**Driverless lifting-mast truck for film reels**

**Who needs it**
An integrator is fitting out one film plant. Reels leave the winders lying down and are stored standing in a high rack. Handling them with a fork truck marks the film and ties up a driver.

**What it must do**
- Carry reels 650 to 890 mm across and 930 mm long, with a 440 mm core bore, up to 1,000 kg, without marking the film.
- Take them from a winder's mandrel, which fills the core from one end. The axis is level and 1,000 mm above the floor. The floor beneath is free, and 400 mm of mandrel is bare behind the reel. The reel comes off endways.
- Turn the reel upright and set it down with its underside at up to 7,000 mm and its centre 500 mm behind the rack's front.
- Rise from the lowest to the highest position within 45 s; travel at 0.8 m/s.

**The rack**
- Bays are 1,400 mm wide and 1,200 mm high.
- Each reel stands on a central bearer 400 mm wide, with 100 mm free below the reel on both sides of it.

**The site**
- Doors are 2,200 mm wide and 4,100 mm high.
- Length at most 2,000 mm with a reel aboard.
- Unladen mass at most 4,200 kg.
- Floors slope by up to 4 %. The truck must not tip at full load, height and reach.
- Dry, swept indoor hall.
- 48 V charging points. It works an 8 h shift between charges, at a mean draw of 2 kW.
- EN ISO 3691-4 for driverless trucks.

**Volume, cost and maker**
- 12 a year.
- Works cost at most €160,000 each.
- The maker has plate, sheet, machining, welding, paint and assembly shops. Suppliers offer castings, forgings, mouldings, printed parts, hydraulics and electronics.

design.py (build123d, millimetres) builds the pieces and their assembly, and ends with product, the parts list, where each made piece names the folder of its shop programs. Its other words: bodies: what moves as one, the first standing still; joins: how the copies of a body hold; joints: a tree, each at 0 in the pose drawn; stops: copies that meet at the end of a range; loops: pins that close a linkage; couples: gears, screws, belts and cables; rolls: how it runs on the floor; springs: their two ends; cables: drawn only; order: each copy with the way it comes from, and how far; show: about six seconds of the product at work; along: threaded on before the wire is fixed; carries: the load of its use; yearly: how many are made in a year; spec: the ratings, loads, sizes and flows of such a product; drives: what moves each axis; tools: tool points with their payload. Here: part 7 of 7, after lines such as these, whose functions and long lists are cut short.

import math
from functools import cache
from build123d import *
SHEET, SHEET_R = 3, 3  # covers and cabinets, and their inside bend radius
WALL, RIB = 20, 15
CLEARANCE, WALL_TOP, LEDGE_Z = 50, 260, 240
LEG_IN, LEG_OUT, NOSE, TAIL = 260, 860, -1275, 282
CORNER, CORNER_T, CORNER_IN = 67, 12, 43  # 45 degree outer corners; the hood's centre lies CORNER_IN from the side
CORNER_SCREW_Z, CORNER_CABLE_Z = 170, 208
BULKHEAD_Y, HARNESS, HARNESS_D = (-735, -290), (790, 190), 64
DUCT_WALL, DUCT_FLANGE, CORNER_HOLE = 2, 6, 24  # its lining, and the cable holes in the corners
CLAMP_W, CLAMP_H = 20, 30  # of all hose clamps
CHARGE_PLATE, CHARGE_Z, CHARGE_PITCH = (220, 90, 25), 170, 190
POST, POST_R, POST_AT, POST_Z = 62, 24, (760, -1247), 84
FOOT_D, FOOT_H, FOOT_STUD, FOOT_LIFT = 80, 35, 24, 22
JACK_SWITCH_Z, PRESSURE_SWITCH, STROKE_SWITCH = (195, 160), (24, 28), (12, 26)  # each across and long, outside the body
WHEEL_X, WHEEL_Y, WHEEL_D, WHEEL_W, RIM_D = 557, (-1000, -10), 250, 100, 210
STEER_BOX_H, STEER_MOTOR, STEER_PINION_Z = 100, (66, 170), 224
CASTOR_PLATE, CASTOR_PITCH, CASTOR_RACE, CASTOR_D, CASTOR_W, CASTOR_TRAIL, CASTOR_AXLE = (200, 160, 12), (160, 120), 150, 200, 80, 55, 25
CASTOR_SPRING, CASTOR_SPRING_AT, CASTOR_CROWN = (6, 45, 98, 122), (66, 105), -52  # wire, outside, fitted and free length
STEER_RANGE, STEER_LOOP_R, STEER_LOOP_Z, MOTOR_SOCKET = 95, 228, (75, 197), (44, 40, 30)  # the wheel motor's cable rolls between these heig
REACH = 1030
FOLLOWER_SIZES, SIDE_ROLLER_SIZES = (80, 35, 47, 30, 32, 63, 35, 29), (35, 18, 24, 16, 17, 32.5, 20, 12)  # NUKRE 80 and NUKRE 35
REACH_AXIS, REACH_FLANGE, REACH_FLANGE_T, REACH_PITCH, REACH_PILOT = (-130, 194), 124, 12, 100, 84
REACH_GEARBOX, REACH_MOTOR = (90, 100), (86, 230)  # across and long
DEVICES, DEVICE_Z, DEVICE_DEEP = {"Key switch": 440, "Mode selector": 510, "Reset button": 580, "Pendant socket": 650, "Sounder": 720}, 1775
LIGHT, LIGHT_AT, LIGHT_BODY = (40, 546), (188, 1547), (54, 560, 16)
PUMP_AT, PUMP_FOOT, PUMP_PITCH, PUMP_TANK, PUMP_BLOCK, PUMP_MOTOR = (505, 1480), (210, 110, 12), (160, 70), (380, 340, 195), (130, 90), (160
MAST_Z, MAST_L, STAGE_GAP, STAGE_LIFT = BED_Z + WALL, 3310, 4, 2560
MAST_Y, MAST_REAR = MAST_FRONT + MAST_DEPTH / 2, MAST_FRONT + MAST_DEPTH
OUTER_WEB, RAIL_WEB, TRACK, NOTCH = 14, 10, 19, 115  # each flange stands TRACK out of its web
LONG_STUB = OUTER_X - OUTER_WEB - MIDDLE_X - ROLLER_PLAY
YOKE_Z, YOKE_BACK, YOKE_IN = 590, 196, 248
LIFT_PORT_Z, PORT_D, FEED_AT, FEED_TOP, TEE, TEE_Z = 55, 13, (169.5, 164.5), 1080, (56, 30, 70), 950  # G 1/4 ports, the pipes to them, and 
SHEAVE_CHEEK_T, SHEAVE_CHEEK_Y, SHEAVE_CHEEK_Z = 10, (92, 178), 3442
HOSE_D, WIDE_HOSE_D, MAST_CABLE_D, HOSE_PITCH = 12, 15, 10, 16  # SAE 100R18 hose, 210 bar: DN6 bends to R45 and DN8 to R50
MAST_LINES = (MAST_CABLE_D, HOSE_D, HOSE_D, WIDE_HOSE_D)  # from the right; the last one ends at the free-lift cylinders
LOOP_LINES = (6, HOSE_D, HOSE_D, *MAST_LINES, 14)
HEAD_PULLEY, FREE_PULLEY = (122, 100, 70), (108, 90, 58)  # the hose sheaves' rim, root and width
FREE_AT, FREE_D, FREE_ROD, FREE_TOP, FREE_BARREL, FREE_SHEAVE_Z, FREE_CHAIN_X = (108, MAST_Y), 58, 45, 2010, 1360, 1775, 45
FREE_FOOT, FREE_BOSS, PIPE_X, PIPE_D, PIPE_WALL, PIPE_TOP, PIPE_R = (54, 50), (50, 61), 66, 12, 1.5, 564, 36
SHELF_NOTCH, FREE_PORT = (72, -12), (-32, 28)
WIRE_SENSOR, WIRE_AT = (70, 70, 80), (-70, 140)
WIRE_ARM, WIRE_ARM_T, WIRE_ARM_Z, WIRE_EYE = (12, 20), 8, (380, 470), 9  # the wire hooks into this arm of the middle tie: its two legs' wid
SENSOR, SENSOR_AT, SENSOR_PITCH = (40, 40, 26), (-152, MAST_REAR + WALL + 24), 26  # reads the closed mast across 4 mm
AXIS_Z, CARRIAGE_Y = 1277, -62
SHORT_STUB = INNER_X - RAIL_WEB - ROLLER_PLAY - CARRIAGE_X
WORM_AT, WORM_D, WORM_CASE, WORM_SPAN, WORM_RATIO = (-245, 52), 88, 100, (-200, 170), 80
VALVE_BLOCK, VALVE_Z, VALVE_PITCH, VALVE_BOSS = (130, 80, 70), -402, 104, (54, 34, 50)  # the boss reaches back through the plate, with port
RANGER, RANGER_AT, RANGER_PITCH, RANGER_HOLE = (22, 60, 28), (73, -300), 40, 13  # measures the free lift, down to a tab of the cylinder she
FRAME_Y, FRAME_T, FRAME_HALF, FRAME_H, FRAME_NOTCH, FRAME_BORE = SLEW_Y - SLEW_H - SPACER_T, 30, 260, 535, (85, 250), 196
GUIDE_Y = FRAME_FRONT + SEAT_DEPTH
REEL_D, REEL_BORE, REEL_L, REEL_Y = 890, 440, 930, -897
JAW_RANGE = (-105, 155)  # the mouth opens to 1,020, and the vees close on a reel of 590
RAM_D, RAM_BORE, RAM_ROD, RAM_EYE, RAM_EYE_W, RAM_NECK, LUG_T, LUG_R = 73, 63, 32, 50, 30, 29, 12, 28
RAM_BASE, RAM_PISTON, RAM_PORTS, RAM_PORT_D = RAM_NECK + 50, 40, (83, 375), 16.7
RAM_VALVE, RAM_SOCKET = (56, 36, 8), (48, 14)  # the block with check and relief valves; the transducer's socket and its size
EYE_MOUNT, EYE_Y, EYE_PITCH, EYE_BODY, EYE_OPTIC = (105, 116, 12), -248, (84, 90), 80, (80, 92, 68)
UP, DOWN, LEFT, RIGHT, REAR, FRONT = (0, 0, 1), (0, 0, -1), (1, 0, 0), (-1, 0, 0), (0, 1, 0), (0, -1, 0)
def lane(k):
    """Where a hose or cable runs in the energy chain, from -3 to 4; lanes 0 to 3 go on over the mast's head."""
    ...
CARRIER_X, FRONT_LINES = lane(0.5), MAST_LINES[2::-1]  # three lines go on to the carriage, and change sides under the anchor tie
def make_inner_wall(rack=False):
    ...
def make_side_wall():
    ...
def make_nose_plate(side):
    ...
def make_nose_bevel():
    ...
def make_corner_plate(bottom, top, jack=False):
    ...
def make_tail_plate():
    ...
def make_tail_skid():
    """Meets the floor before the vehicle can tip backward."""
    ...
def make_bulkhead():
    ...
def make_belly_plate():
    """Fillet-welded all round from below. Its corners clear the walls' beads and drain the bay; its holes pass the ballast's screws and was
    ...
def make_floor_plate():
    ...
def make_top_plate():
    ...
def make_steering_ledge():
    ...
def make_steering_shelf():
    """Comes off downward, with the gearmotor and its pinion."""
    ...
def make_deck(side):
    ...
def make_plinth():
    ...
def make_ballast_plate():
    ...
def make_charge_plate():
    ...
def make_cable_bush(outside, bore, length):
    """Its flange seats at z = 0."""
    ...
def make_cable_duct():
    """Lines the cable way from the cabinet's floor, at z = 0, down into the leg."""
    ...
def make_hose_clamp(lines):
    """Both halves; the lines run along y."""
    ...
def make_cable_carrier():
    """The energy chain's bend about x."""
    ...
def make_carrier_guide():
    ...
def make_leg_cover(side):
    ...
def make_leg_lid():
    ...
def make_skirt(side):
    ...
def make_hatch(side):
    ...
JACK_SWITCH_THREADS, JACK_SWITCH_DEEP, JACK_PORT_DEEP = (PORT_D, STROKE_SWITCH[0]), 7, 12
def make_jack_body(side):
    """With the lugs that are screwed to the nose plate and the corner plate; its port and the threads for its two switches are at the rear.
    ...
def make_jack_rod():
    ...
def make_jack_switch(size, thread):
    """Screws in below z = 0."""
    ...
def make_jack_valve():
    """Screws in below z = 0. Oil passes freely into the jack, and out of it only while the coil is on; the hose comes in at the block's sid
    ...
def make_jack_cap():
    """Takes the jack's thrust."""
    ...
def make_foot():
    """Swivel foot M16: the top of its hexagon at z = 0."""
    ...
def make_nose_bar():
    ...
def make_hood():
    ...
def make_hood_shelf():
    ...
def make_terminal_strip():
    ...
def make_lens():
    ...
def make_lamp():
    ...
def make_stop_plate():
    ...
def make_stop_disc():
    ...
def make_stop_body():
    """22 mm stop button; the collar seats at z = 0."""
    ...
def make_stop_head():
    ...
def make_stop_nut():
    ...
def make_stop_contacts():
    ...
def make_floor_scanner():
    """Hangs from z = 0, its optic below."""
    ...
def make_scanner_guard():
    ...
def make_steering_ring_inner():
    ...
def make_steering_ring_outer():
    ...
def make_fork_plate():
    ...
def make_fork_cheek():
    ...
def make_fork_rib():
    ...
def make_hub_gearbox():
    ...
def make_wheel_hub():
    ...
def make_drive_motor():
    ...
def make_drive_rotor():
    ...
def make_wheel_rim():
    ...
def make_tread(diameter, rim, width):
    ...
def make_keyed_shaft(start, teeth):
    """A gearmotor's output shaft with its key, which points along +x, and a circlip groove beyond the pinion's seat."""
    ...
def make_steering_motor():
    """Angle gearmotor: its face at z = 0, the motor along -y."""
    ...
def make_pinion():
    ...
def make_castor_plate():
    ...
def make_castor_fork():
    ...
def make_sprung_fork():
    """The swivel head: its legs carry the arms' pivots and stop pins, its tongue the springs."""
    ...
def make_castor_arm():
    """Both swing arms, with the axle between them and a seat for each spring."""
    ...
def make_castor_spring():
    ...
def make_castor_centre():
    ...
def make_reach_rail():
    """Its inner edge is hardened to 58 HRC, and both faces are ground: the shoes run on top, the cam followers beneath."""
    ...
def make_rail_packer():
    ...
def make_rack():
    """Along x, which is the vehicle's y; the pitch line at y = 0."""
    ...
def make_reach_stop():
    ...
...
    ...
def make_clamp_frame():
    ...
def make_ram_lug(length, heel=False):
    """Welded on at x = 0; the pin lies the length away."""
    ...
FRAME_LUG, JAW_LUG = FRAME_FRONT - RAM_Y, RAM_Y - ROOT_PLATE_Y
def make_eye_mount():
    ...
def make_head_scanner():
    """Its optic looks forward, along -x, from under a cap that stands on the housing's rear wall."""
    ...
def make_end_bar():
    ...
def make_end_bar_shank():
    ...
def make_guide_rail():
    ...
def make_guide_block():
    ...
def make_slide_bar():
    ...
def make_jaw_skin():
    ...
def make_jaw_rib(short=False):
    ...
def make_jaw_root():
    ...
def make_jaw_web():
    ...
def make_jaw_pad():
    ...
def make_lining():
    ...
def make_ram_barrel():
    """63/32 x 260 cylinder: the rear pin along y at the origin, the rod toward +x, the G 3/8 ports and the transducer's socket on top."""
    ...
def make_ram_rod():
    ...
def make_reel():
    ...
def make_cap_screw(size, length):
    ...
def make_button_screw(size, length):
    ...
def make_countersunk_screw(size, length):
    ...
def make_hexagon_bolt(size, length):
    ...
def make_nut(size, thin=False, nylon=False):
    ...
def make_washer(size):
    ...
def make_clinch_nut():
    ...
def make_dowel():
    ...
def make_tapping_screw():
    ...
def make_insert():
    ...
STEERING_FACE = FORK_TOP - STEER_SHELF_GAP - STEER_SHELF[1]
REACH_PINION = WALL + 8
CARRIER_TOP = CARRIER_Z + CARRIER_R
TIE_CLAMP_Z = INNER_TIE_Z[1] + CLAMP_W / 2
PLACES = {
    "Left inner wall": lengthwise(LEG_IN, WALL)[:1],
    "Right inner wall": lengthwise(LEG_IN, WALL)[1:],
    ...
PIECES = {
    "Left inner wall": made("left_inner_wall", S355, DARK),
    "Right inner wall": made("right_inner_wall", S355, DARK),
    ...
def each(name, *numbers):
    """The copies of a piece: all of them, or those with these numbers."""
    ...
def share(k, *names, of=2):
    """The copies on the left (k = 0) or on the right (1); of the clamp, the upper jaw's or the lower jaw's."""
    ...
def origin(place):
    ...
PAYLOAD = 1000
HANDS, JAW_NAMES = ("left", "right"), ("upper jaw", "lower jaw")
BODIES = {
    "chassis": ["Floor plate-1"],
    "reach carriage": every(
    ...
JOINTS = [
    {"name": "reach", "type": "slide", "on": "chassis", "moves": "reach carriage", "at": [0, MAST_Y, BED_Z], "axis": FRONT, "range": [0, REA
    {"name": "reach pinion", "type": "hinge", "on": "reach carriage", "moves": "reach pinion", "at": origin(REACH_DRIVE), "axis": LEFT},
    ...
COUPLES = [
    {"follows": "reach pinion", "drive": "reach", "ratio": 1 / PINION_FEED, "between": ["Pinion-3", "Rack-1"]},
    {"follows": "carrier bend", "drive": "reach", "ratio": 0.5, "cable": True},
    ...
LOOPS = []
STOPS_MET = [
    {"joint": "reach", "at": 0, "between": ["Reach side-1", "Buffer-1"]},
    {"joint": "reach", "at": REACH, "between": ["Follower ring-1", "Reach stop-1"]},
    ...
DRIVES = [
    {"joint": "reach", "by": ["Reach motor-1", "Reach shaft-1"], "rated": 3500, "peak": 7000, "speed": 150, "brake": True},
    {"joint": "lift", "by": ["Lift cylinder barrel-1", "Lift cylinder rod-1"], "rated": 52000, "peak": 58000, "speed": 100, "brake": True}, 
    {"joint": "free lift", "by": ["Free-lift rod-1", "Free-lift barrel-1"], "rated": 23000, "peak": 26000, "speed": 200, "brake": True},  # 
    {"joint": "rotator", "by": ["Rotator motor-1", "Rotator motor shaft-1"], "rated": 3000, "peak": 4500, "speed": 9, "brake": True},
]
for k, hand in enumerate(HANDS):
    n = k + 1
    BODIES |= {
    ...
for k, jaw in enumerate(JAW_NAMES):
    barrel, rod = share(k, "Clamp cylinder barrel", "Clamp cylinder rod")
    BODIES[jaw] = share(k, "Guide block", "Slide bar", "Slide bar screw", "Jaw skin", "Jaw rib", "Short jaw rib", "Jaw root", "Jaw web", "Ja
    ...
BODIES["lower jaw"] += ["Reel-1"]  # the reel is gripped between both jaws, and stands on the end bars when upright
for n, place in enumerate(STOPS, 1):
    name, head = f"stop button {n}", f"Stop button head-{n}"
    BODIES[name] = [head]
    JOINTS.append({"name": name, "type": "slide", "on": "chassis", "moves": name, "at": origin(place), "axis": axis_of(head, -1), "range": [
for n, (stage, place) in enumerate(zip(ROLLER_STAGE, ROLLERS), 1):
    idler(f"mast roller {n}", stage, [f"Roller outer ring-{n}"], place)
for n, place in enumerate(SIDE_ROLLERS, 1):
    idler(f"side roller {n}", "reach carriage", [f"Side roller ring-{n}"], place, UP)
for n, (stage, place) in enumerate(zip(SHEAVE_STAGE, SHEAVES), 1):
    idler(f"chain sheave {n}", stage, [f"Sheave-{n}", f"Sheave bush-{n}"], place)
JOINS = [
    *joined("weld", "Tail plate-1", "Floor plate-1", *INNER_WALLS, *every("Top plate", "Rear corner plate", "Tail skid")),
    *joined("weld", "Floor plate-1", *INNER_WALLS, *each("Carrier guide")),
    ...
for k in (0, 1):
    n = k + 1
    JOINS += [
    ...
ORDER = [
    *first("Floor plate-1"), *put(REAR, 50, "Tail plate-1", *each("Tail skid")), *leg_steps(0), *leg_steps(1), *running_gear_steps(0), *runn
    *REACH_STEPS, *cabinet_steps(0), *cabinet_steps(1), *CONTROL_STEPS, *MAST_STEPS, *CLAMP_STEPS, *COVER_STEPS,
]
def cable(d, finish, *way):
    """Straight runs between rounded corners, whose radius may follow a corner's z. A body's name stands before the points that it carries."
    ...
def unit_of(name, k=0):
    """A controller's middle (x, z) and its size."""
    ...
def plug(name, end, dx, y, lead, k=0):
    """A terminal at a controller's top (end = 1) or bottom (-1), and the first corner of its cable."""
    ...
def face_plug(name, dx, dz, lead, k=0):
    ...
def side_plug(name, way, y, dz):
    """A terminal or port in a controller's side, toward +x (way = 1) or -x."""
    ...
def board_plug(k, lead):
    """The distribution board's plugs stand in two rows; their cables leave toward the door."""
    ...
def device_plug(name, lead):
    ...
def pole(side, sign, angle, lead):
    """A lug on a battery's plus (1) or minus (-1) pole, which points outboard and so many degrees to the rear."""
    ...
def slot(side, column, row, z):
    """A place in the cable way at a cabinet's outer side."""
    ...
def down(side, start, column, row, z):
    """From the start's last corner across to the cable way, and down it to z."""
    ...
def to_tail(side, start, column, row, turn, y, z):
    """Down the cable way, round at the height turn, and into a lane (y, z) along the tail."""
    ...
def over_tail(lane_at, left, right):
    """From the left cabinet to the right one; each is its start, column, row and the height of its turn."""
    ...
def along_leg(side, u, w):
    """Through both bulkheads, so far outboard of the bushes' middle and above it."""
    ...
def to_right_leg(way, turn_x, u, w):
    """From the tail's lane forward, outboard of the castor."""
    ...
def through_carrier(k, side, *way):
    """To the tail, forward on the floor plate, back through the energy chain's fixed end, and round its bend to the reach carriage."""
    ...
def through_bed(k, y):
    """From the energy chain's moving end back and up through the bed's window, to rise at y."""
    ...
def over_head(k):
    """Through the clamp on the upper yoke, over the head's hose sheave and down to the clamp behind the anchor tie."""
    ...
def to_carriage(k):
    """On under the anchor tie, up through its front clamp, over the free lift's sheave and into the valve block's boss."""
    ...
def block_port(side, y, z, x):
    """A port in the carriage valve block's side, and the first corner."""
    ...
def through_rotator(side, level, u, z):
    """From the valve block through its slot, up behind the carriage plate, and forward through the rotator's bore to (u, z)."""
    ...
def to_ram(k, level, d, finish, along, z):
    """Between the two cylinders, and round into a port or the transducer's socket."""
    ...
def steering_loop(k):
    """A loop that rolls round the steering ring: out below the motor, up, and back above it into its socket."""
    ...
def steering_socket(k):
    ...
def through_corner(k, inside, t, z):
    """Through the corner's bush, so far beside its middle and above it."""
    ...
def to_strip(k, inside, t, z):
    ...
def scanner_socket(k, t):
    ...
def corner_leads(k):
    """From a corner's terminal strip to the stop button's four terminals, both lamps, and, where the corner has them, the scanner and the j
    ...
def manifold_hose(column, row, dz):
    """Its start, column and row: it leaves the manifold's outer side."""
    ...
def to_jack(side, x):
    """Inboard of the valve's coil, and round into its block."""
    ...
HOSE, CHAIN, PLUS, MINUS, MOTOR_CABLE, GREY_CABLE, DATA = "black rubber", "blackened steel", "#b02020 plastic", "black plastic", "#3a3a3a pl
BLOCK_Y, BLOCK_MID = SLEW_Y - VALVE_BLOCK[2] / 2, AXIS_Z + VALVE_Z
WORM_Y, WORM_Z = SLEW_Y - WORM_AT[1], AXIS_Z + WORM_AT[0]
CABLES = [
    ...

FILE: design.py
    *[cable(10, core, *face_plug("Servo drive", 6, dz, 36, k), *face_plug("Servo drive", -6, dz, 36, k + 1)[::-1]) for core, dz in ((PLUS, -10), (MINUS, 11)) for k in range(4)],
    cable(12, PLUS, *over_tail((249, 137), (pole(1, 1, 22, 154), 0, 9, 204), (pole(-1, 1, 46, 72), 3, 7, 196))),
    cable(12, MINUS, *over_tail((246, 105), (pole(1, -1, 24, 24), 1, 9, 116), (pole(-1, -1, -28, 20), 3, 5, 174))),
    cable(12, PLUS, *over_tail((253, 119), (plug("Contactor", 1, -2, 62, 67), 2, 7, 150),
          (plug("Pump controller", -1, -80, 92, 40), 3, 8, 94))),
    cable(12, MINUS, *pole(-1, -1, 30, 24), slot(-1, 1, 7, 1037), slot(-1, 1, 7, 1566), *face_plug("Pump controller", -50, 0, 52)[::-1]),
    *[cable(12, core, side_plug("Pump controller", 1, 80, dz), (-PUMP_AT[0] - 68, 80, unit_of("Pump controller")[0][1] + dz)) for core, dz in ((PLUS, 25), (MINUS, -35))],
    cable(12, PLUS, *plug("Isolator", -1, -1, 74, 41), *plug("Contactor", -1, -13, 63, 51, 1)[::-1]),
    cable(12, PLUS, *to_tail(1, plug("Contactor", -1, 0, 94, 49, 1), 2, 9, 216, 249, 155), (70, 232, CHARGE_Z + 16),
          (-40, 245, CHARGE_Z + 10), (-40, TAIL, CHARGE_Z + 7)),
    cable(12, MINUS, *to_tail(1, pole(1, -1, -28, 22), 1, 6, 158, 240, 125), (40, 245, CHARGE_Z + 16), (40, TAIL, CHARGE_Z - 5)),
    cable(6, PLUS, *plug("Isolator", 1, 10, 70, 20), *plug("Converter fuse", -1, 0, 45, 22)[::-1]),
    cable(6, PLUS, *face_plug("Converter fuse", 0, 0, 47), *face_plug("Converter", 41, -7, 20)[::-1]),
    cable(6, MINUS, *pole(1, -1, 198, 70), (486, 100, 1172), *face_plug("Converter", -17, -4, 78)[::-1]),
    # Motors
    cable(20, MOTOR_CABLE, *plug("Servo drive", -1, 16, 138, 184, 0), *[(803, 43, z) for z in (1231, STEER_LOOP_Z[0])], *steering_loop(0)),
    cable(20, MOTOR_CABLE, *to_right_leg(to_tail(1, plug("Servo drive", -1, 10, 114, 92, 1), 1.5, 3.5, 70, 251, 86), 626, -3, -17),
          (-809, -844, STEER_LOOP_Z[0]), *steering_loop(1)),
    cable(12, MOTOR_CABLE, *down(1, plug("Servo drive", -1, 20, 144, 68, 2), 3, 3, 201), (831, 0, 240), (790, -255, 246), *steering_socket(0)),
    cable(12, MOTOR_CABLE, *to_right_leg(to_tail(1, plug("Servo drive", -1, 11, 150, 128, 3), 1, 5, 146, 236, 113), 570, -16, 6)[:-1],
          (-HARNESS[0] + 3, BULKHEAD_Y[0] - 50, HARNESS[1] + 22), (-644, -752, 221), *steering_socket(1)),
    cable(14, MOTOR_CABLE, *through_carrier(4, 1, plug("Servo drive", -1, -14, 132, 88, 4), 3, 4, 98, 237, 96),
          (lane(4), 10, CARRIER_TOP), (60, -40, CARRIER_TOP), (60, REACH_AXIS[0] + REACH_MOTOR[0] / 2, CARRIER_TOP)),
    # 24 V and signals
    cable(6, GREY_CABLE, *face_plug("Converter", 36, 8, 24), *board_plug(0, 74)[::-1]),
    cable(6, GREY_CABLE, *board_plug(1, 72), (550, 196, 1430), (496, 192, 1601), *plug("Navigation computer", -1, 16, 56, 40)[::-1]),
    cable(7, GREY_CABLE, *board_plug(2, 172), (630, 228, 1430), (690, 198, 1648), *plug("Safety controller", -1, -20, 95, 30)[::-1]),
    cable(6, GREY_CABLE, *board_plug(3, 52), *plug("Servo drive", -1, -11, 84, 59, 3)[::-1]),
    *[cable(5, GREY_CABLE, *plug("Servo drive", 1, 12, 140, 22, k), *plug("Servo drive", 1, -12, 140, 22, k + 1)[::-1]) for k in range(4)],
    cable(5, GREY_CABLE, *plug("Safety controller", -1, 60, 110, 30), plug("Servo drive", 1, 11, 110, 0, 4)[0]),
    cable(5, GREY_CABLE, *face_plug("Safety controller", 18, -9, 42), (780, 225, 1500), (776, 202, 1249), *face_plug("Contactor", 1, 0, 60, 1)[::-1]),
    cable(5, GREY_CABLE, *face_plug("Contactor", 14, 0, 22), *face_plug("Contactor", -14, 0, 22, 1)[::-1]),
    cable(4, GREY_CABLE, side_plug("Safety controller", 1, 110, 40), (800, 110, 1780), (800, LIGHT_AT[0], 1780), (LEG_OUT - SHEET - LIGHT_BODY[2], LIGHT_AT[0], 1780)),
    *[cable(4, GREY_CABLE, *face_plug("Safety controller", 20 * k - 62, 6, 14 + 7 * k), *device_plug(name, 42 - 7 * k)[::-1]) for k, name in enumerate(DEVICES)],
    cable(8, MOTOR_CABLE, *plug("Safety controller", 1, -30, 95, 28), *plug("Valve relay", 1, 0, 95, 28)[::-1]),
    cable(6, MOTOR_CABLE, *plug("Valve relay", -1, 0, 99, 29), (785, 86, 1610), (785, 66, 1442), *plug("Mast terminals", 1, 5, 48, 46)[::-1]),
    cable(6, MOTOR_CABLE, *over_tail((258, 100), (plug("Valve relay", -1, 0, 111, 44), 2, 5, 140),
          (plug("Valve manifold", 1, -45, 105, 20), 2, 9, 126))),
    cable(6, GREY_CABLE, *board_plug(4, 28), *face_plug("Mast terminals", 0, -3, 26)[::-1]),
    cable(6, DATA, *plug("Navigation computer", -1, -32, 69, 25), (780, 48, 1623), (801, 31, 1480), *plug("Mast terminals", 1, -6, 41, 36)[::-1]),
    cable(MAST_CABLE_D, GREY_CABLE, *through_carrier(0, 1, plug("Mast terminals", -1, 0, 46, 40), 0, 7, 224, 234, 146), *to_carriage(0)),
    cable(6, GREY_CABLE, *over_tail((249, 128), (board_plug(5, 24), 1, 8, 160), ([side_plug("Pump controller", -1, 96, -45)], 3, 4, 184))),
    cable(6, GREY_CABLE, *through_carrier(-3, 1, board_plug(6, 46), 0, 8, 214, 233, 137), *through_bed(-3, 150), (WIRE_AT[0] + WIRE_SENSOR[0] / 2, 150, 380)),
    cable(4, GREY_CABLE, "reach carriage", (WIRE_AT[0] - WIRE_SENSOR[0] / 2, 170, MAST_Z + 16), (SENSOR_AT[0], 170, MAST_Z + 16), (SENSOR_AT[0], SENSOR_AT[1] + SENSOR[1] / 2, MAST_Z + 16)),
    cable(1, "steel", "reach carriage", (*WIRE_AT, MAST_Z + WIRE_SENSOR[2] + 14), "middle stage", (*WIRE_AT, WIRE_ARM_Z[1])),
    cable(5, GREY_CABLE, plug("Pump controller", -1, 5, 80, 0)[0], plug("Valve manifold", 1, 0, 80, 0)[0]),
    cable(4, GREY_CABLE, side_plug("Pump controller", -1, 80, 45), (-815, 80, 1780), (-815, LIGHT_AT[0], 1780), (SHEET + LIGHT_BODY[2] - LEG_OUT, LIGHT_AT[0], 1780)),
    cable(5, GREY_CABLE, *block_port(-1, BLOCK_Y - 20, 0, 228), (WORM_SPAN[0] - 28, WORM_Y, WORM_Z - 29)),
    cable(7, DATA, *through_rotator(1, 3, 88, 0), (88, GUIDE_Y - 30, AXIS_Z), (FRAME_HALF + EYE_MOUNT[2], GUIDE_Y - 30, AXIS_Z)),
    *[to_ram(k, 2, 5, GREY_CABLE, RAM_SOCKET[0], -44) for k in (0, 1)],
    cable(4, GREY_CABLE, "lift carriage", (RANGER_AT[0], CARRIAGE_Y, AXIS_Z + RANGER_AT[1]), (RANGER_AT[0], BLOCK_Y, AXIS_Z + RANGER_AT[1]), (20, BLOCK_Y, AXIS_Z + RANGER_AT[1]),
          (20, BLOCK_Y, BLOCK_MID + VALVE_BLOCK[1] / 2)),
    # Corners: a trunk of 20 cores to each terminal strip, and Ethernet to the scanners
    cable(8, GREY_CABLE, *down(1, [side_plug("Safety controller", 1, 76, 2)], 3, 1, 188), (834, 0, 190), *along_leg(1, -7, 6),
          (824, -1078, CORNER_CABLE_Z), *to_strip(0, 48, -4, 0)),
    cable(8, GREY_CABLE, *down(1, [side_plug("Safety controller", 1, 124, 8)], 3, 8, CORNER_CABLE_Z), *to_strip(1, 40, 4, 0)),
    cable(8, GREY_CABLE, *to_right_leg(to_tail(1, [side_plug("Safety controller", 1, 112, -44)], 3, 5, 168, 257, 130), 666, 6, 9),
          (-820, -880, 178), (-809, -1078, 166), *to_strip(2, 56, 4, 0)),
    cable(8, GREY_CABLE, *to_tail(1, [side_plug("Safety controller", 1, 108, -10)], 3, 7, 178, 257, 150), (-472, 247, 163), (-726, 220, CORNER_CABLE_Z), *to_strip(3, 47, 0, 0)),
    cable(6, DATA, *down(1, plug("Navigation computer", 1, 2, 68, 28), 3, 9, CORNER_CABLE_Z), *through_corner(1, 20, -4, 0), *scanner_socket(1, -34)),
    cable(6, DATA, *to_right_leg(to_tail(1, plug("Navigation computer", 1, 78, 80, 26), 2, 6, 192, 258, 162), 680, -1, -2),
          (-834, -880, 170), (-813, -1098, 178), *through_corner(2, 32, -4, 0), *scanner_socket(2, -34)),
    *[lead for k in range(4) for lead in corner_leads(k)],
    # Hoses
    *[cable(WIDE_HOSE_D, HOSE, (-PUMP_AT[0] - PUMP_BLOCK[0] / 2, 100, unit_of("Valve manifold")[0][1] + dz), side_plug("Valve manifold", 1, 100, dz)) for dz in (-65, -30)],
    cable(HOSE_D, HOSE, *through_carrier(-2, -1, *manifold_hose(3, 1, -46), 106, 227, 83), *through_bed(-2, FEED_AT[1]), *[(-TEE[0] / 4, FEED_AT[1], z) for z in (YOKE_Z, TEE_Z)]),
    cable(HOSE_D, HOSE, *through_carrier(-1, -1, *manifold_hose(2, 3, -64), 208, 218, 157), *through_bed(-1, FEED_AT[1]), *[(TEE[0] / 4, FEED_AT[1], z) for z in (YOKE_Z, TEE_Z)]),
    cable(HOSE_D, HOSE, *through_carrier(1, -1, *manifold_hose(3, 2, -74), 140, 217, 113), *to_carriage(1)),
    cable(HOSE_D, HOSE, *through_carrier(2, -1, *manifold_hose(3, 0, -66), 174, 231, 125), *to_carriage(2)),
    cable(WIDE_HOSE_D, HOSE, *through_carrier(3, -1, *manifold_hose(3, 3, -14), 190, 218, 129), *over_head(3), (lane(3), MAST_REAR + CLAMP_H / 2, TIE_CLAMP_Z - 35),
          *[(FREE_AT[0] + FREE_PORT[0], FREE_AT[1] + FREE_PORT[1], FREE_ROD_Z + z) for z in (90, FREE_FOOT[1] + 10)]),
    cable(8, HOSE, *to_tail(-1, *manifold_hose(2, 4, -62), 226, 228, 154), (594, 241, 163), (809, 166, 94), (835, 80, 202),
          *along_leg(1, -1, 18), *to_jack(1, HARNESS[0])),
    cable(8, HOSE, *down(-1, *manifold_hose(2, 1, -72), 226), *along_leg(-1, 11, 19), *to_jack(-1, 820)),
    *[cable(HOSE_D, HOSE, *block_port(1, WORM_Y - 4, z, x), (x, WORM_Y - 4, WORM_Z - 42)) for x, z in ((245, 12), (275, -12))],
    *[to_ram(k, port, 8, HOSE, RAM_PORTS[port], (-28, 10)[port]) for k in (0, 1) for port in (0, 1)],
]


def copies(name, piece):
    return [place * piece for place in PLACES[name]]

if __name__ == "__main__":
    assembly = Compound(children=[
        *copies("Left inner wall", make_inner_wall(rack=True)),  # Left inner wall
        *copies("Right inner wall", make_inner_wall()),  # Right inner wall
        *copies("Side wall", make_side_wall()),  # Side wall
        *copies("Left nose plate", make_nose_plate(1)),  # Left nose plate
        *copies("Right nose plate", make_nose_plate(-1)),  # Right nose plate
        *copies("Nose bevel", make_nose_bevel()),  # Nose bevel
        *copies("Front corner plate", make_corner_plate(POST_Z, LEDGE_Z, jack=True)),  # Front corner plate
        *copies("Rear corner plate", make_corner_plate(CLEARANCE, WALL_TOP)),  # Rear corner plate
        *copies("Tail plate", make_tail_plate()),  # Tail plate
        *copies("Tail skid", make_tail_skid()),  # Tail skid
        *copies("Bulkhead", make_bulkhead()),  # Bulkhead
        *copies("Belly plate", make_belly_plate()),  # Belly plate
        *copies("Harness bush", make_cable_bush(HARNESS_D, HARNESS_D - 6, RIB)),  # Harness bush
        *copies("Corner bush", make_cable_bush(CORNER_HOLE, CORNER_HOLE - 6, CORNER_T)),  # Corner bush
        *copies("Floor plate", make_floor_plate()),  # Floor plate
        *copies("Carrier guide", make_carrier_guide()),  # Carrier guide
        *copies("Cable carrier", make_cable_carrier()),  # Cable carrier
        *copies("Loop clamp", make_hose_clamp(LOOP_LINES)),  # Loop clamp
        *copies("Loop clamp screw", make_cap_screw(5, 40)),  # Loop clamp screw
        *copies("Top plate", make_top_plate()),  # Top plate
        *copies("Steering ledge", make_steering_ledge()),  # Steering ledge
        *copies("Steering shelf", make_steering_shelf()),  # Steering shelf
        *copies("Steering shelf screw", make_cap_screw(10, 30)),  # Steering shelf screw
        *copies("Left deck", make_deck(1)),  # Left deck
        *copies("Right deck", make_deck(-1)),  # Right deck
        *copies("Hood shelf", make_hood_shelf()),  # Hood shelf
        *copies("Plinth", make_plinth()),  # Plinth
        *copies("Ballast plate", make_ballast_plate()),  # Ballast plate
        *copies("Ballast washer", make_washer(12)),  # Ballast washer
        *copies("Ballast screw", make_cap_screw(12, 200)),  # Ballast screw
        *copies("Charging contacts", make_charge_plate()),  # Charging contacts
        *copies("Charging contact screw", make_cap_screw(8, 40)),  # Charging contact screw
        *copies("Left leg cover", make_leg_cover(1)),  # Left leg cover
        *copies("Right leg cover", make_leg_cover(-1)),  # Right leg cover
        *copies("Leg lid", make_leg_lid()),  # Leg lid
        *copies("Cover screw", make_button_screw(6, 12)),  # Cover screw
        *copies("Left skirt", make_skirt(1)),  # Left skirt
        *copies("Right skirt", make_skirt(-1)),  # Right skirt
        *copies("Left hatch", make_hatch(1)),  # Left hatch
        *copies("Right hatch", make_hatch(-1)),  # Right hatch
        *copies("Skirt screw", make_button_screw(8, 16)),  # Skirt screw
        *copies("Corner screw", make_button_screw(6, 16)),  # Corner screw
        *copies("Left jack body", make_jack_body(1)),  # Left jack body
        *copies("Right jack body", make_jack_body(-1)),  # Right jack body
        *copies("Jack rod", make_jack_rod()),  # Jack rod
        *copies("Jack pressure switch", make_jack_switch(PRESSURE_SWITCH, JACK_SWITCH_THREADS[0])),  # Jack pressure switch
        *copies("Jack stroke switch", make_jack_switch(STROKE_SWITCH, JACK_SWITCH_THREADS[1])),  # Jack stroke switch
        *copies("Jack valve", make_jack_valve()),  # Jack valve
        *copies("Jack cap", make_jack_cap()),  # Jack cap
        *copies("Jack screw", make_countersunk_screw(12, 40)),  # Jack screw
        *copies("Jack foot", make_foot()),  # Jack foot
        *copies("Nose bar", make_nose_bar()),  # Nose bar
        *copies("Nose bar bolt", make_hexagon_bolt(12, 35)),  # Nose bar bolt
        *copies("Nose bar screw", make_cap_screw(10, 40)),  # Nose bar screw
        *copies("Nose screw", make_button_screw(6, 12)),  # Nose screw
        *copies("Hood", make_hood()),  # Hood
        *copies("Hood insert", make_insert()),  # Hood insert
        *copies("Hood screw", make_cap_screw(5, 12)),  # Hood screw
        *copies("Terminal strip", make_terminal_strip()),  # Terminal strip
        *copies("Terminal strip screw", make_cap_screw(3, 8)),  # Terminal strip screw
        *copies("Lens", make_lens()),  # Lens
        *copies("Indicator lamp", make_lamp()),  # Indicator lamp
        *copies("Stop plate", make_stop_plate()),  # Stop plate
        *copies("Stop plate screw", make_tapping_screw()),  # Stop plate screw
        *copies("Stop disc", make_stop_disc()),  # Stop disc
        *copies("Stop button body", make_stop_body()),  # Stop button body
        *copies("Stop button head", make_stop_head()),  # Stop button head
        *copies("Stop button nut", make_stop_nut()),  # Stop button nut
        *copies("Stop button contacts", make_stop_contacts()),  # Stop button contacts
        *copies("Floor scanner", make_floor_scanner()),  # Floor scanner
        *copies("Floor scanner screw", make_cap_screw(5, 12)),  # Floor scanner screw
        *copies("Scanner guard", make_scanner_guard()),  # Scanner guard
        *copies("Guard screw", make_button_screw(6, 20)),  # Guard screw
        *copies("Steering ring inner", make_steering_ring_inner()),  # Steering ring inner
        *copies("Steering ring outer", make_steering_ring_outer()),  # Steering ring outer
        *copies("Steering ring screw", make_cap_screw(10, 40)),  # Steering ring screw
        *copies("Fork plate", make_fork_plate()),  # Fork plate
        *copies("Fork cheek", make_fork_cheek()),  # Fork cheek
        *copies("Fork rib", make_fork_rib()),  # Fork rib
        *copies("Fork screw", make_cap_screw(10, 30)),  # Fork screw
        *copies("Drive motor", make_drive_motor()),  # Drive motor
        *copies("Drive rotor", make_drive_rotor()),  # Drive rotor
        *copies("Hub gearbox", make_hub_gearbox()),  # Hub gearbox
        *copies("Wheel hub", make_wheel_hub()),  # Wheel hub
        *copies("Gearbox screw", make_cap_screw(8, 30)),  # Gearbox screw
        *copies("Wheel rim", make_wheel_rim()),  # Wheel rim
        *copies("Wheel tread", make_tread(WHEEL_D, RIM_D, WHEEL_W)),  # Wheel tread
        *copies("Wheel screw", make_cap_screw(8, 65)),  # Wheel screw
        *copies("Steering motor", make_steering_motor()),  # Steering motor
        *copies("Steering shaft", make_keyed_shaft(-30, STEER_PINION_Z - STEERING_FACE)),  # Steering shaft
        *copies("Steering motor screw", make_cap_screw(6, 20)),  # Steering motor screw
        *copies("Pinion", make_pinion()),  # Pinion
        *copies("Castor plate", make_castor_plate()),  # Castor plate
        *copies("Castor fork", make_castor_fork()),  # Castor fork
        *copies("Castor centre", make_castor_centre()),  # Castor centre
        *copies("Castor tread", make_tread(CASTOR_D, CASTOR_D - 30, CASTOR_W)),  # Castor tread
        *copies("Sprung castor plate", make_castor_plate()),  # Sprung castor plate
        *copies("Sprung castor fork", make_sprung_fork()),  # Sprung castor fork
        *copies("Sprung castor arm", make_castor_arm()),  # Sprung castor arm
        *copies("Castor spring", make_castor_spring()),  # Castor spring
        *copies("Sprung castor centre", make_castor_centre()),  # Sprung castor centre
        *copies("Sprung castor tread", make_tread(CASTOR_D, CASTOR_D - 30, CASTOR_W)),  # Sprung castor tread
        *copies("Castor screw", make_cap_screw(12, 25)),  # Castor screw
        *copies("Rail packer", make_rail_packer()),  # Rail packer
        *copies("Reach rail", make_reach_rail()),  # Reach rail
        *copies("Rail washer", make_washer(16)),  # Rail washer
        *copies("Rail bolt", make_hexagon_bolt(16, 50)),  # Rail bolt
        *copies("Rack", make_rack()),  # Rack
        *copies("Rack washer", make_washer(8)),  # Rack washer
        *copies("Rack screw", make_cap_screw(8, 40)),  # Rack screw
        *copies("Reach stop", make_reach_stop()),  # Reach stop
        *copies("Reach stop screw", make_countersunk_screw(8, 45)),  # Reach stop screw
        *copies("Buffer", make_buffer()),  # Buffer
        *copies("Bed", make_bed()),  # Bed
        *copies("Reach side", make_reach_side()),  # Reach side
        *copies("Reach tie", make_reach_tie()),  # Reach tie
        *copies("Reach web", make_reach_web()),  # Reach web
        *copies("Reach web screw", make_button_screw(8, 12)),  # Reach web screw
        *copies("Carrier beam", make_carrier_beam()),  # Carrier beam
        *copies("Roller shoe", make_roller_shoe()),  # Roller shoe
        *copies("Shoe screw", make_countersunk_screw(6, 30)),  # Shoe screw
        *copies("Roller lug", make_roller_lug()),  # Roller lug
        *copies("Side roller stud", make_follower_stud(SIDE_ROLLER_SIZES)),  # Side roller stud
        *copies("Side roller ring", make_follower_ring(SIDE_ROLLER_SIZES)),  # Side roller ring
        *copies("Side roller nut", make_nut(16, thin=True)),  # Side roller nut
        *copies("Follower stud", make_follower_stud(FOLLOWER_SIZES)),  # Follower stud
        *copies("Follower ring", make_follower_ring(FOLLOWER_SIZES)),  # Follower ring
        *copies("Follower washer", make_washer(30)),  # Follower washer
        *copies("Follower nut", make_nut(30, thin=True)),  # Follower nut
        *copies("Reach motor", make_reach_motor()),  # Reach motor
        *copies("Reach shaft", make_keyed_shaft(-30, REACH_PINION)),  # Reach shaft
        *copies("Reach motor screw", make_cap_screw(8, 30)),  # Reach motor screw
        *copies("Left cabinet", make_cabinet(1)),  # Left cabinet
        *copies("Right cabinet", make_cabinet(-1)),  # Right cabinet
        *copies("Cabinet roof", make_cabinet_roof()),  # Cabinet roof
        *copies("Cabinet floor", make_cabinet_floor()),  # Cabinet floor
        *copies("Cabinet floor screw", make_countersunk_screw(10, 35)),  # Cabinet floor screw
        *copies("Cable duct", make_cable_duct()),  # Cable duct
        *copies("Door nut", make_clinch_nut()),  # Door nut
        *copies("Panel nut", make_clinch_nut()),  # Panel nut
        *copies("Niche nut", make_clinch_nut()),  # Niche nut
        *copies("Control door", make_door(controls=True)),  # Control door
        *copies("Door", make_door()),  # Door
        *copies("Door screw", make_button_screw(6, 10)),  # Door screw
        *copies("Door handle", make_door_handle()),  # Door handle
        *copies("Door handle screw", make_button_screw(6, 12)),  # Door handle screw
        *copies("Control panel", make_control_panel()),  # Control panel
        *copies("Panel screw", make_button_screw(6, 10)),  # Panel screw
        *copies("Key switch", make_device("Key switch")),  # Key switch
        *copies("Mode selector", make_device("Mode selector")),  # Mode selector
        *copies("Reset button", make_device("Reset button")),  # Reset button
        *copies("Pendant socket", make_device("Pendant socket")),  # Pendant socket
        *copies("Sounder", make_device("Sounder")),  # Sounder
        *copies("Device nut", make_stop_nut()),  # Device nut
        *copies("Niche panel", make_niche_panel()),  # Niche panel
        *copies("Niche screw", make_button_screw(6, 10)),  # Niche screw
        *copies("Left gusset strap", make_gusset_strap(1)),  # Left gusset strap
        *copies("Right gusset strap", make_gusset_strap(-1)),  # Right gusset strap
        *copies("Gusset plate", make_gusset_plate()),  # Gusset plate
        *copies("Gusset foot", make_gusset_foot()),  # Gusset foot
        *copies("Stay strap", make_stay_strap()),  # Stay strap
        *copies("Stay plate", make_stay_plate()),  # Stay plate
        *copies("Gusset screw", make_button_screw(10, 25)),  # Gusset screw
        *copies("Gusset nut", make_nut(10, nylon=True)),  # Gusset nut
        *copies("Gusset foot screw", make_button_screw(10, 20)),  # Gusset foot screw
        *copies("Light strip", make_light_strip()),  # Light strip
        *copies("Control backplate", make_backplate(1)),  # Control backplate
        *copies("Pump backplate", make_backplate(-1)),  # Pump backplate
        *copies("Backplate boss", make_backplate_boss()),  # Backplate boss
        *copies("Backplate screw", make_button_screw(8, 16)),  # Backplate screw
        *copies("Battery runner", make_battery_runner()),  # Battery runner
        *copies("Runner screw", make_countersunk_screw(6, 16)),  # Runner screw
        *copies("Battery", make_battery()),  # Battery
        *copies("Battery screw", make_cap_screw(8, 12)),  # Battery screw
        *copies("Battery bar", make_battery_bar()),  # Battery bar
        *copies("Battery bar screw", make_cap_screw(6, 25)),  # Battery bar screw
        *copies("Servo drive", make_controller("Servo drive", fins=5)),  # Servo drive
        *copies("Navigation computer", make_controller("Navigation computer", fins=14)),  # Navigation computer
        *copies("Safety controller", make_controller("Safety controller")),  # Safety controller
        *copies("Valve relay", make_controller("Valve relay")),  # Valve relay
        *copies("Mast terminals", make_controller("Mast terminals")),  # Mast terminals
        *copies("Converter", make_controller("Converter", fins=8)),  # Converter
        *copies("Converter fuse", make_controller("Converter fuse")),  # Converter fuse
        *copies("Main fuse", make_controller("Main fuse")),  # Main fuse
        *copies("Isolator", make_isolator()),  # Isolator
        *copies("Contactor", make_controller("Contactor")),  # Contactor
        *copies("Pump controller", make_controller("Pump controller", fins=10)),  # Pump controller
        *copies("Valve manifold", make_valve_manifold()),  # Valve manifold
        *copies("Controller screw", make_cap_screw(5, 10)),  # Controller screw
        *copies("Power unit", make_power_unit()),  # Power unit
        *copies("Power unit screw", make_cap_screw(8, 20)),  # Power unit screw
        *copies("Standoff", make_standoff()),  # Standoff
        *copies("Distribution board", make_distribution_board()),  # Distribution board
        *copies("Board screw", make_cap_screw(3, 6)),  # Board screw
        *copies("Outer web", make_outer_web()),  # Outer web
        *copies("Outer flange", make_outer_flange()),  # Outer flange
        *copies("Mirrored outer flange", make_outer_flange(-1)),  # Mirrored outer flange
        *copies("Middle web", make_middle_web()),  # Middle web
        *copies("Middle flange", make_middle_flange()),  # Middle flange
        *copies("Mirrored middle flange", make_middle_flange(-1)),  # Mirrored middle flange
        *copies("Inner web", make_inner_web()),  # Inner web
        *copies("Inner flange", make_inner_flange()),  # Inner flange
        *copies("Rail stiffener", make_rail_stiffener()),  # Rail stiffener
        *copies("Keeper strip", make_keeper_strip()),  # Keeper strip
        *copies("Keeper", make_keeper()),  # Keeper
        *copies("Keeper pad", make_keeper_pad()),  # Keeper pad
        *copies("Keeper pad screw", make_cap_screw(4, 16)),  # Keeper pad screw
        *copies("Keeper washer", make_washer(8)),  # Keeper washer
        *copies("Keeper screw", make_cap_screw(8, 45)),  # Keeper screw
        *copies("Long stub", make_stub(LONG_STUB, RAIL_WEB)),  # Long stub
        *copies("Short stub", make_stub(SHORT_STUB, WALL)),  # Short stub
        *copies("Roller inner ring", make_roller_inner()),  # Roller inner ring
        *copies("Roller outer ring", make_roller_outer()),  # Roller outer ring
        *copies("Thrust shim", make_thrust_shim()),  # Thrust shim
        *copies("Thrust pad", make_thrust_pad()),  # Thrust pad
        *copies("Yoke", make_yoke()),  # Yoke
        *copies("Yoke web", make_yoke_web()),  # Yoke web
        *copies("Box side", make_box_side()),  # Box side
        *copies("Box back", make_box_back()),  # Box back
        *copies("Box yoke", make_box_yoke()),  # Box yoke
        *copies("Mast washer", make_washer(16)),  # Mast washer
        *copies("Mast screw", make_cap_screw(16, 40)),  # Mast screw
        *copies("Hose clamp", make_hose_clamp(MAST_LINES)),  # Hose clamp
        *copies("Front hose clamp", make_hose_clamp(FRONT_LINES)),  # Front hose clamp
        *copies("Hose clamp screw", make_cap_screw(5, 40)),  # Hose clamp screw
        *copies("Cylinder bracket", make_cylinder_bracket()),  # Cylinder bracket
        *copies("Bracket web", make_bracket_web()),  # Bracket web
        *copies("Middle tie", make_middle_tie()),  # Middle tie
        *copies("Wire arm", make_wire_arm()),  # Wire arm
        *copies("Head tie", make_head_tie()),  # Head tie
        *copies("Head beam", make_head_beam()),  # Head beam
        *copies("Head beam screw", make_countersunk_screw(8, 45)),  # Head beam screw
        *copies("Sheave cheek", make_sheave_cheek()),  # Sheave cheek
        *copies("Sheave", make_sheave()),  # Sheave
        *copies("Sheave bush", make_bush()),  # Sheave bush
        *copies("Hose sheave", make_hose_sheave(HEAD_PULLEY, MAST_LINES)),  # Hose sheave
        *copies("Free hose sheave", make_hose_sheave(FREE_PULLEY, FRONT_LINES)),  # Free hose sheave
        *copies("Long sheave pin", make_pin(LONG_GRIP, LONG_SEAT)),  # Long sheave pin
        *copies("Short sheave pin", make_pin(SHORT_GRIP, SHEAVE_CHEEK_T)),  # Short sheave pin
        *copies("Lift cylinder barrel", make_lift_barrel()),  # Lift cylinder barrel
        *copies("Lift cylinder rod", make_lift_rod()),  # Lift cylinder rod
        *copies("Rod nut", make_nut(20, nylon=True)),  # Rod nut
        *copies("Feed elbow", make_elbow()),  # Feed elbow
        *copies("Feed pipe", make_pipe(FEED_LINE)),  # Feed pipe
        *copies("Feed tee", make_tee()),  # Feed tee
        *copies("Carriage stop", make_cap_screw(12, 10)),  # Carriage stop
        *copies("Inner tie", make_inner_tie()),  # Inner tie
        *copies("Anchor tie", make_anchor_tie()),  # Anchor tie
        *copies("Cylinder shelf", make_cylinder_shelf()),  # Cylinder shelf
        *copies("Anchor beam", make_anchor_beam()),  # Anchor beam
        *copies("Anchor block", make_anchor_block()),  # Anchor block
        *copies("Anchor block screw", make_cap_screw(10, 55)),  # Anchor block screw
        *copies("Chain anchor", make_chain_anchor()),  # Chain anchor
        *copies("Anchor nut", make_nut(16)),  # Anchor nut
        *copies("Anchor lock nut", make_nut(16, thin=True)),  # Anchor lock nut
        *copies("Free-lift rod", make_free_rod()),  # Free-lift rod
        *copies("Free-lift barrel", make_free_barrel()),  # Free-lift barrel
        *copies("Free-lift screw", make_countersunk_screw(12, 45)),  # Free-lift screw
        *copies("Free-lift axle", make_free_axle()),  # Free-lift axle
        *copies("Cross tie", make_cross_tie()),  # Cross tie
        *copies("Cross tie screw", make_cap_screw(10, 25)),  # Cross tie screw
        *copies("Link pipe", make_pipe(LINK_LINE)),  # Link pipe
        *copies("Height encoder", make_wire_sensor()),  # Height encoder
        *copies("Height encoder screw", make_cap_screw(5, 12)),  # Height encoder screw
        *copies("Mast sensor", make_proximity_sensor()),  # Mast sensor
        *copies("Mast sensor screw", make_cap_screw(4, 35)),  # Mast sensor screw
        *copies("Carriage plate", make_carriage_plate()),  # Carriage plate
        *copies("Carriage side", make_carriage_side()),  # Carriage side
        *copies("Carriage chain lug", make_chain_lug()),  # Carriage chain lug
        *copies("Chain lug screw", make_cap_screw(10, 35)),  # Chain lug screw
        *copies("Slewing housing", make_slew_housing()),  # Slewing housing
        *copies("Slewing ring", make_slew_ring()),  # Slewing ring
        *copies("Worm case", make_worm_case()),  # Worm case
        *copies("Worm", make_worm()),  # Worm
        *copies("Slewing drive screw", make_cap_screw(16, 90)),  # Slewing drive screw
        *copies("Rotator motor", make_oil_motor()),  # Rotator motor
        *copies("Rotator motor shaft", make_oil_motor_shaft()),  # Rotator motor shaft
        *copies("Rotator motor screw", make_cap_screw(12, 35)),  # Rotator motor screw
        *copies("Carriage valve block", make_valve_block()),  # Carriage valve block
        *copies("Valve block screw", make_cap_screw(8, 85)),  # Valve block screw
        *copies("Distance sensor", make_distance_sensor()),  # Distance sensor
        *copies("Distance sensor screw", make_cap_screw(4, 25)),  # Distance sensor screw
        *copies("Spacer ring", make_spacer_ring()),  # Spacer ring
        *copies("Clamp frame", make_clamp_frame()),  # Clamp frame
        *copies("Clamp frame screw", make_countersunk_screw(12, 110)),  # Clamp frame screw
        *copies("Frame lug", make_ram_lug(FRAME_LUG)),  # Frame lug
        *copies("Scanner mount", make_eye_mount()),  # Scanner mount
        *copies("Head scanner", make_head_scanner()),  # Head scanner
        *copies("Head scanner screw", make_cap_screw(5, 20)),  # Head scanner screw
        *copies("End bar", make_end_bar()),  # End bar
        *copies("End bar shank", make_end_bar_shank()),  # End bar shank
        *copies("End bar screw", make_countersunk_screw(12, 65)),  # End bar screw
        *copies("Guide rail", make_guide_rail()),  # Guide rail
        *copies("Guide block", make_guide_block()),  # Guide block
        *copies("Guide rail screw", make_cap_screw(6, 25)),  # Guide rail screw
        *copies("Slide bar", make_slide_bar()),  # Slide bar
        *copies("Slide bar screw", make_cap_screw(6, 70)),  # Slide bar screw
        *copies("Jaw skin", make_jaw_skin()),  # Jaw skin
        *copies("Jaw rib", make_jaw_rib()),  # Jaw rib
        *copies("Short jaw rib", make_jaw_rib(short=True)),  # Short jaw rib
        *copies("Jaw root", make_jaw_root()),  # Jaw root
        *copies("Jaw web", make_jaw_web()),  # Jaw web
        *copies("Jaw lug", make_ram_lug(JAW_LUG, heel=True)),  # Jaw lug
        *copies("Jaw pad", make_jaw_pad()),  # Jaw pad
        *copies("Jaw pad screw", make_countersunk_screw(6, 16)),  # Jaw pad screw
        *copies("Lining", make_lining()),  # Lining
        *copies("Clamp cylinder barrel", make_ram_barrel()),  # Clamp cylinder barrel
        *copies("Clamp cylinder rod", make_ram_rod()),  # Clamp cylinder rod
        *copies("Clamp pin", make_pin(RAM_GRIP, LUG_T)),  # Clamp pin
        *copies("Circlip", make_circlip()),  # Circlip
        *copies("Dowel", make_dowel()),  # Dowel
        *copies("Reel", make_reel()),  # Reel
    ])

product = {
    "name": "Lifting mast AGV with reel clamp",
    "yearly": 12,
    "pieces": PIECES,
    "bodies": BODIES,
    "joins": JOINS,
    "joints": JOINTS,
    "loops": LOOPS,
    "couples": COUPLES,
    "stops": STOPS_MET,
    "drives": DRIVES,
    "tools": [{"on": "Clamp frame-1", "at": [0, REEL_Y, AXIS_Z], "payload_kg": PAYLOAD}],
    "rolls": {"along": FRONT, "wheels": [["left traction", "Wheel tread-1"], ["right traction", "Wheel tread-2"], ["left castor wheel", "Sprung castor tread-1"], ["right castor wheel", "Castor tread-1"]]},
    "springs": [{"copy": copy, "from": ["left castor", origin(place * Pos(0, 0, CASTOR_SPRING[2]))], "to": ["left castor arm", origin(place)]}
                for copy, place in zip(each("Castor spring"), PLACES["Castor spring"])],
    "cables": CABLES,
    "order": ORDER,
    "show": [  # the mast reaches out only while both jacks' switches show that they bear
        {"move": {"roll": 600, "free lift": -200}, "seconds": 0.9},
        {"move": {"rotator": 90, "free lift": 1370} | {f"{hand} jack": FOOT_LIFT for hand in HANDS}, "seconds": 1.1},
        {"move": {"lift": STAGE_LIFT}, "seconds": 1.1},
        {"move": {"reach": REACH}, "seconds": 0.7},
        {"move": {"upper jaw": JAW_RANGE[0], "lower jaw": JAW_RANGE[0] / 4}, "seconds": 0.4},
        {"move": {"upper jaw": 0, "lower jaw": 0, "reach": 0}, "seconds": 0.7},
        {"move": {"lift": 0, "free lift": 0, "rotator": 0} | {f"{hand} jack": 0 for hand in HANDS}, "seconds": 1.3},
        {"move": {f"{hand} {joint}": 90 for hand in HANDS for joint in ("steering", "castor")}, "seconds": 0.4},
    ],
    "carries": [{"on": share(1, "Lining"), "newtons": 9.81 * PAYLOAD}],
    "spec": {
        "grams": 3500000,
        "size": [1916, 1769, 3683], "volts": 48, "watts": 2000, "run_hours": 8,  # the mean power of a shift; lifting takes 7 kW
        "flows": [{"of": "oil", "bar": 180, "bore": 8, **{end: origin(place * Pos(x, 0, z + PIPE_D)) for end, (x, z) in zip(("in", "out"), line[::-3])}}
                  for name, line in (("Feed pipe", FEED_LINE), ("Link pipe", LINK_LINE)) for place in PLACES[name]],  # the other passages lie in hoses and bought units
    },
}
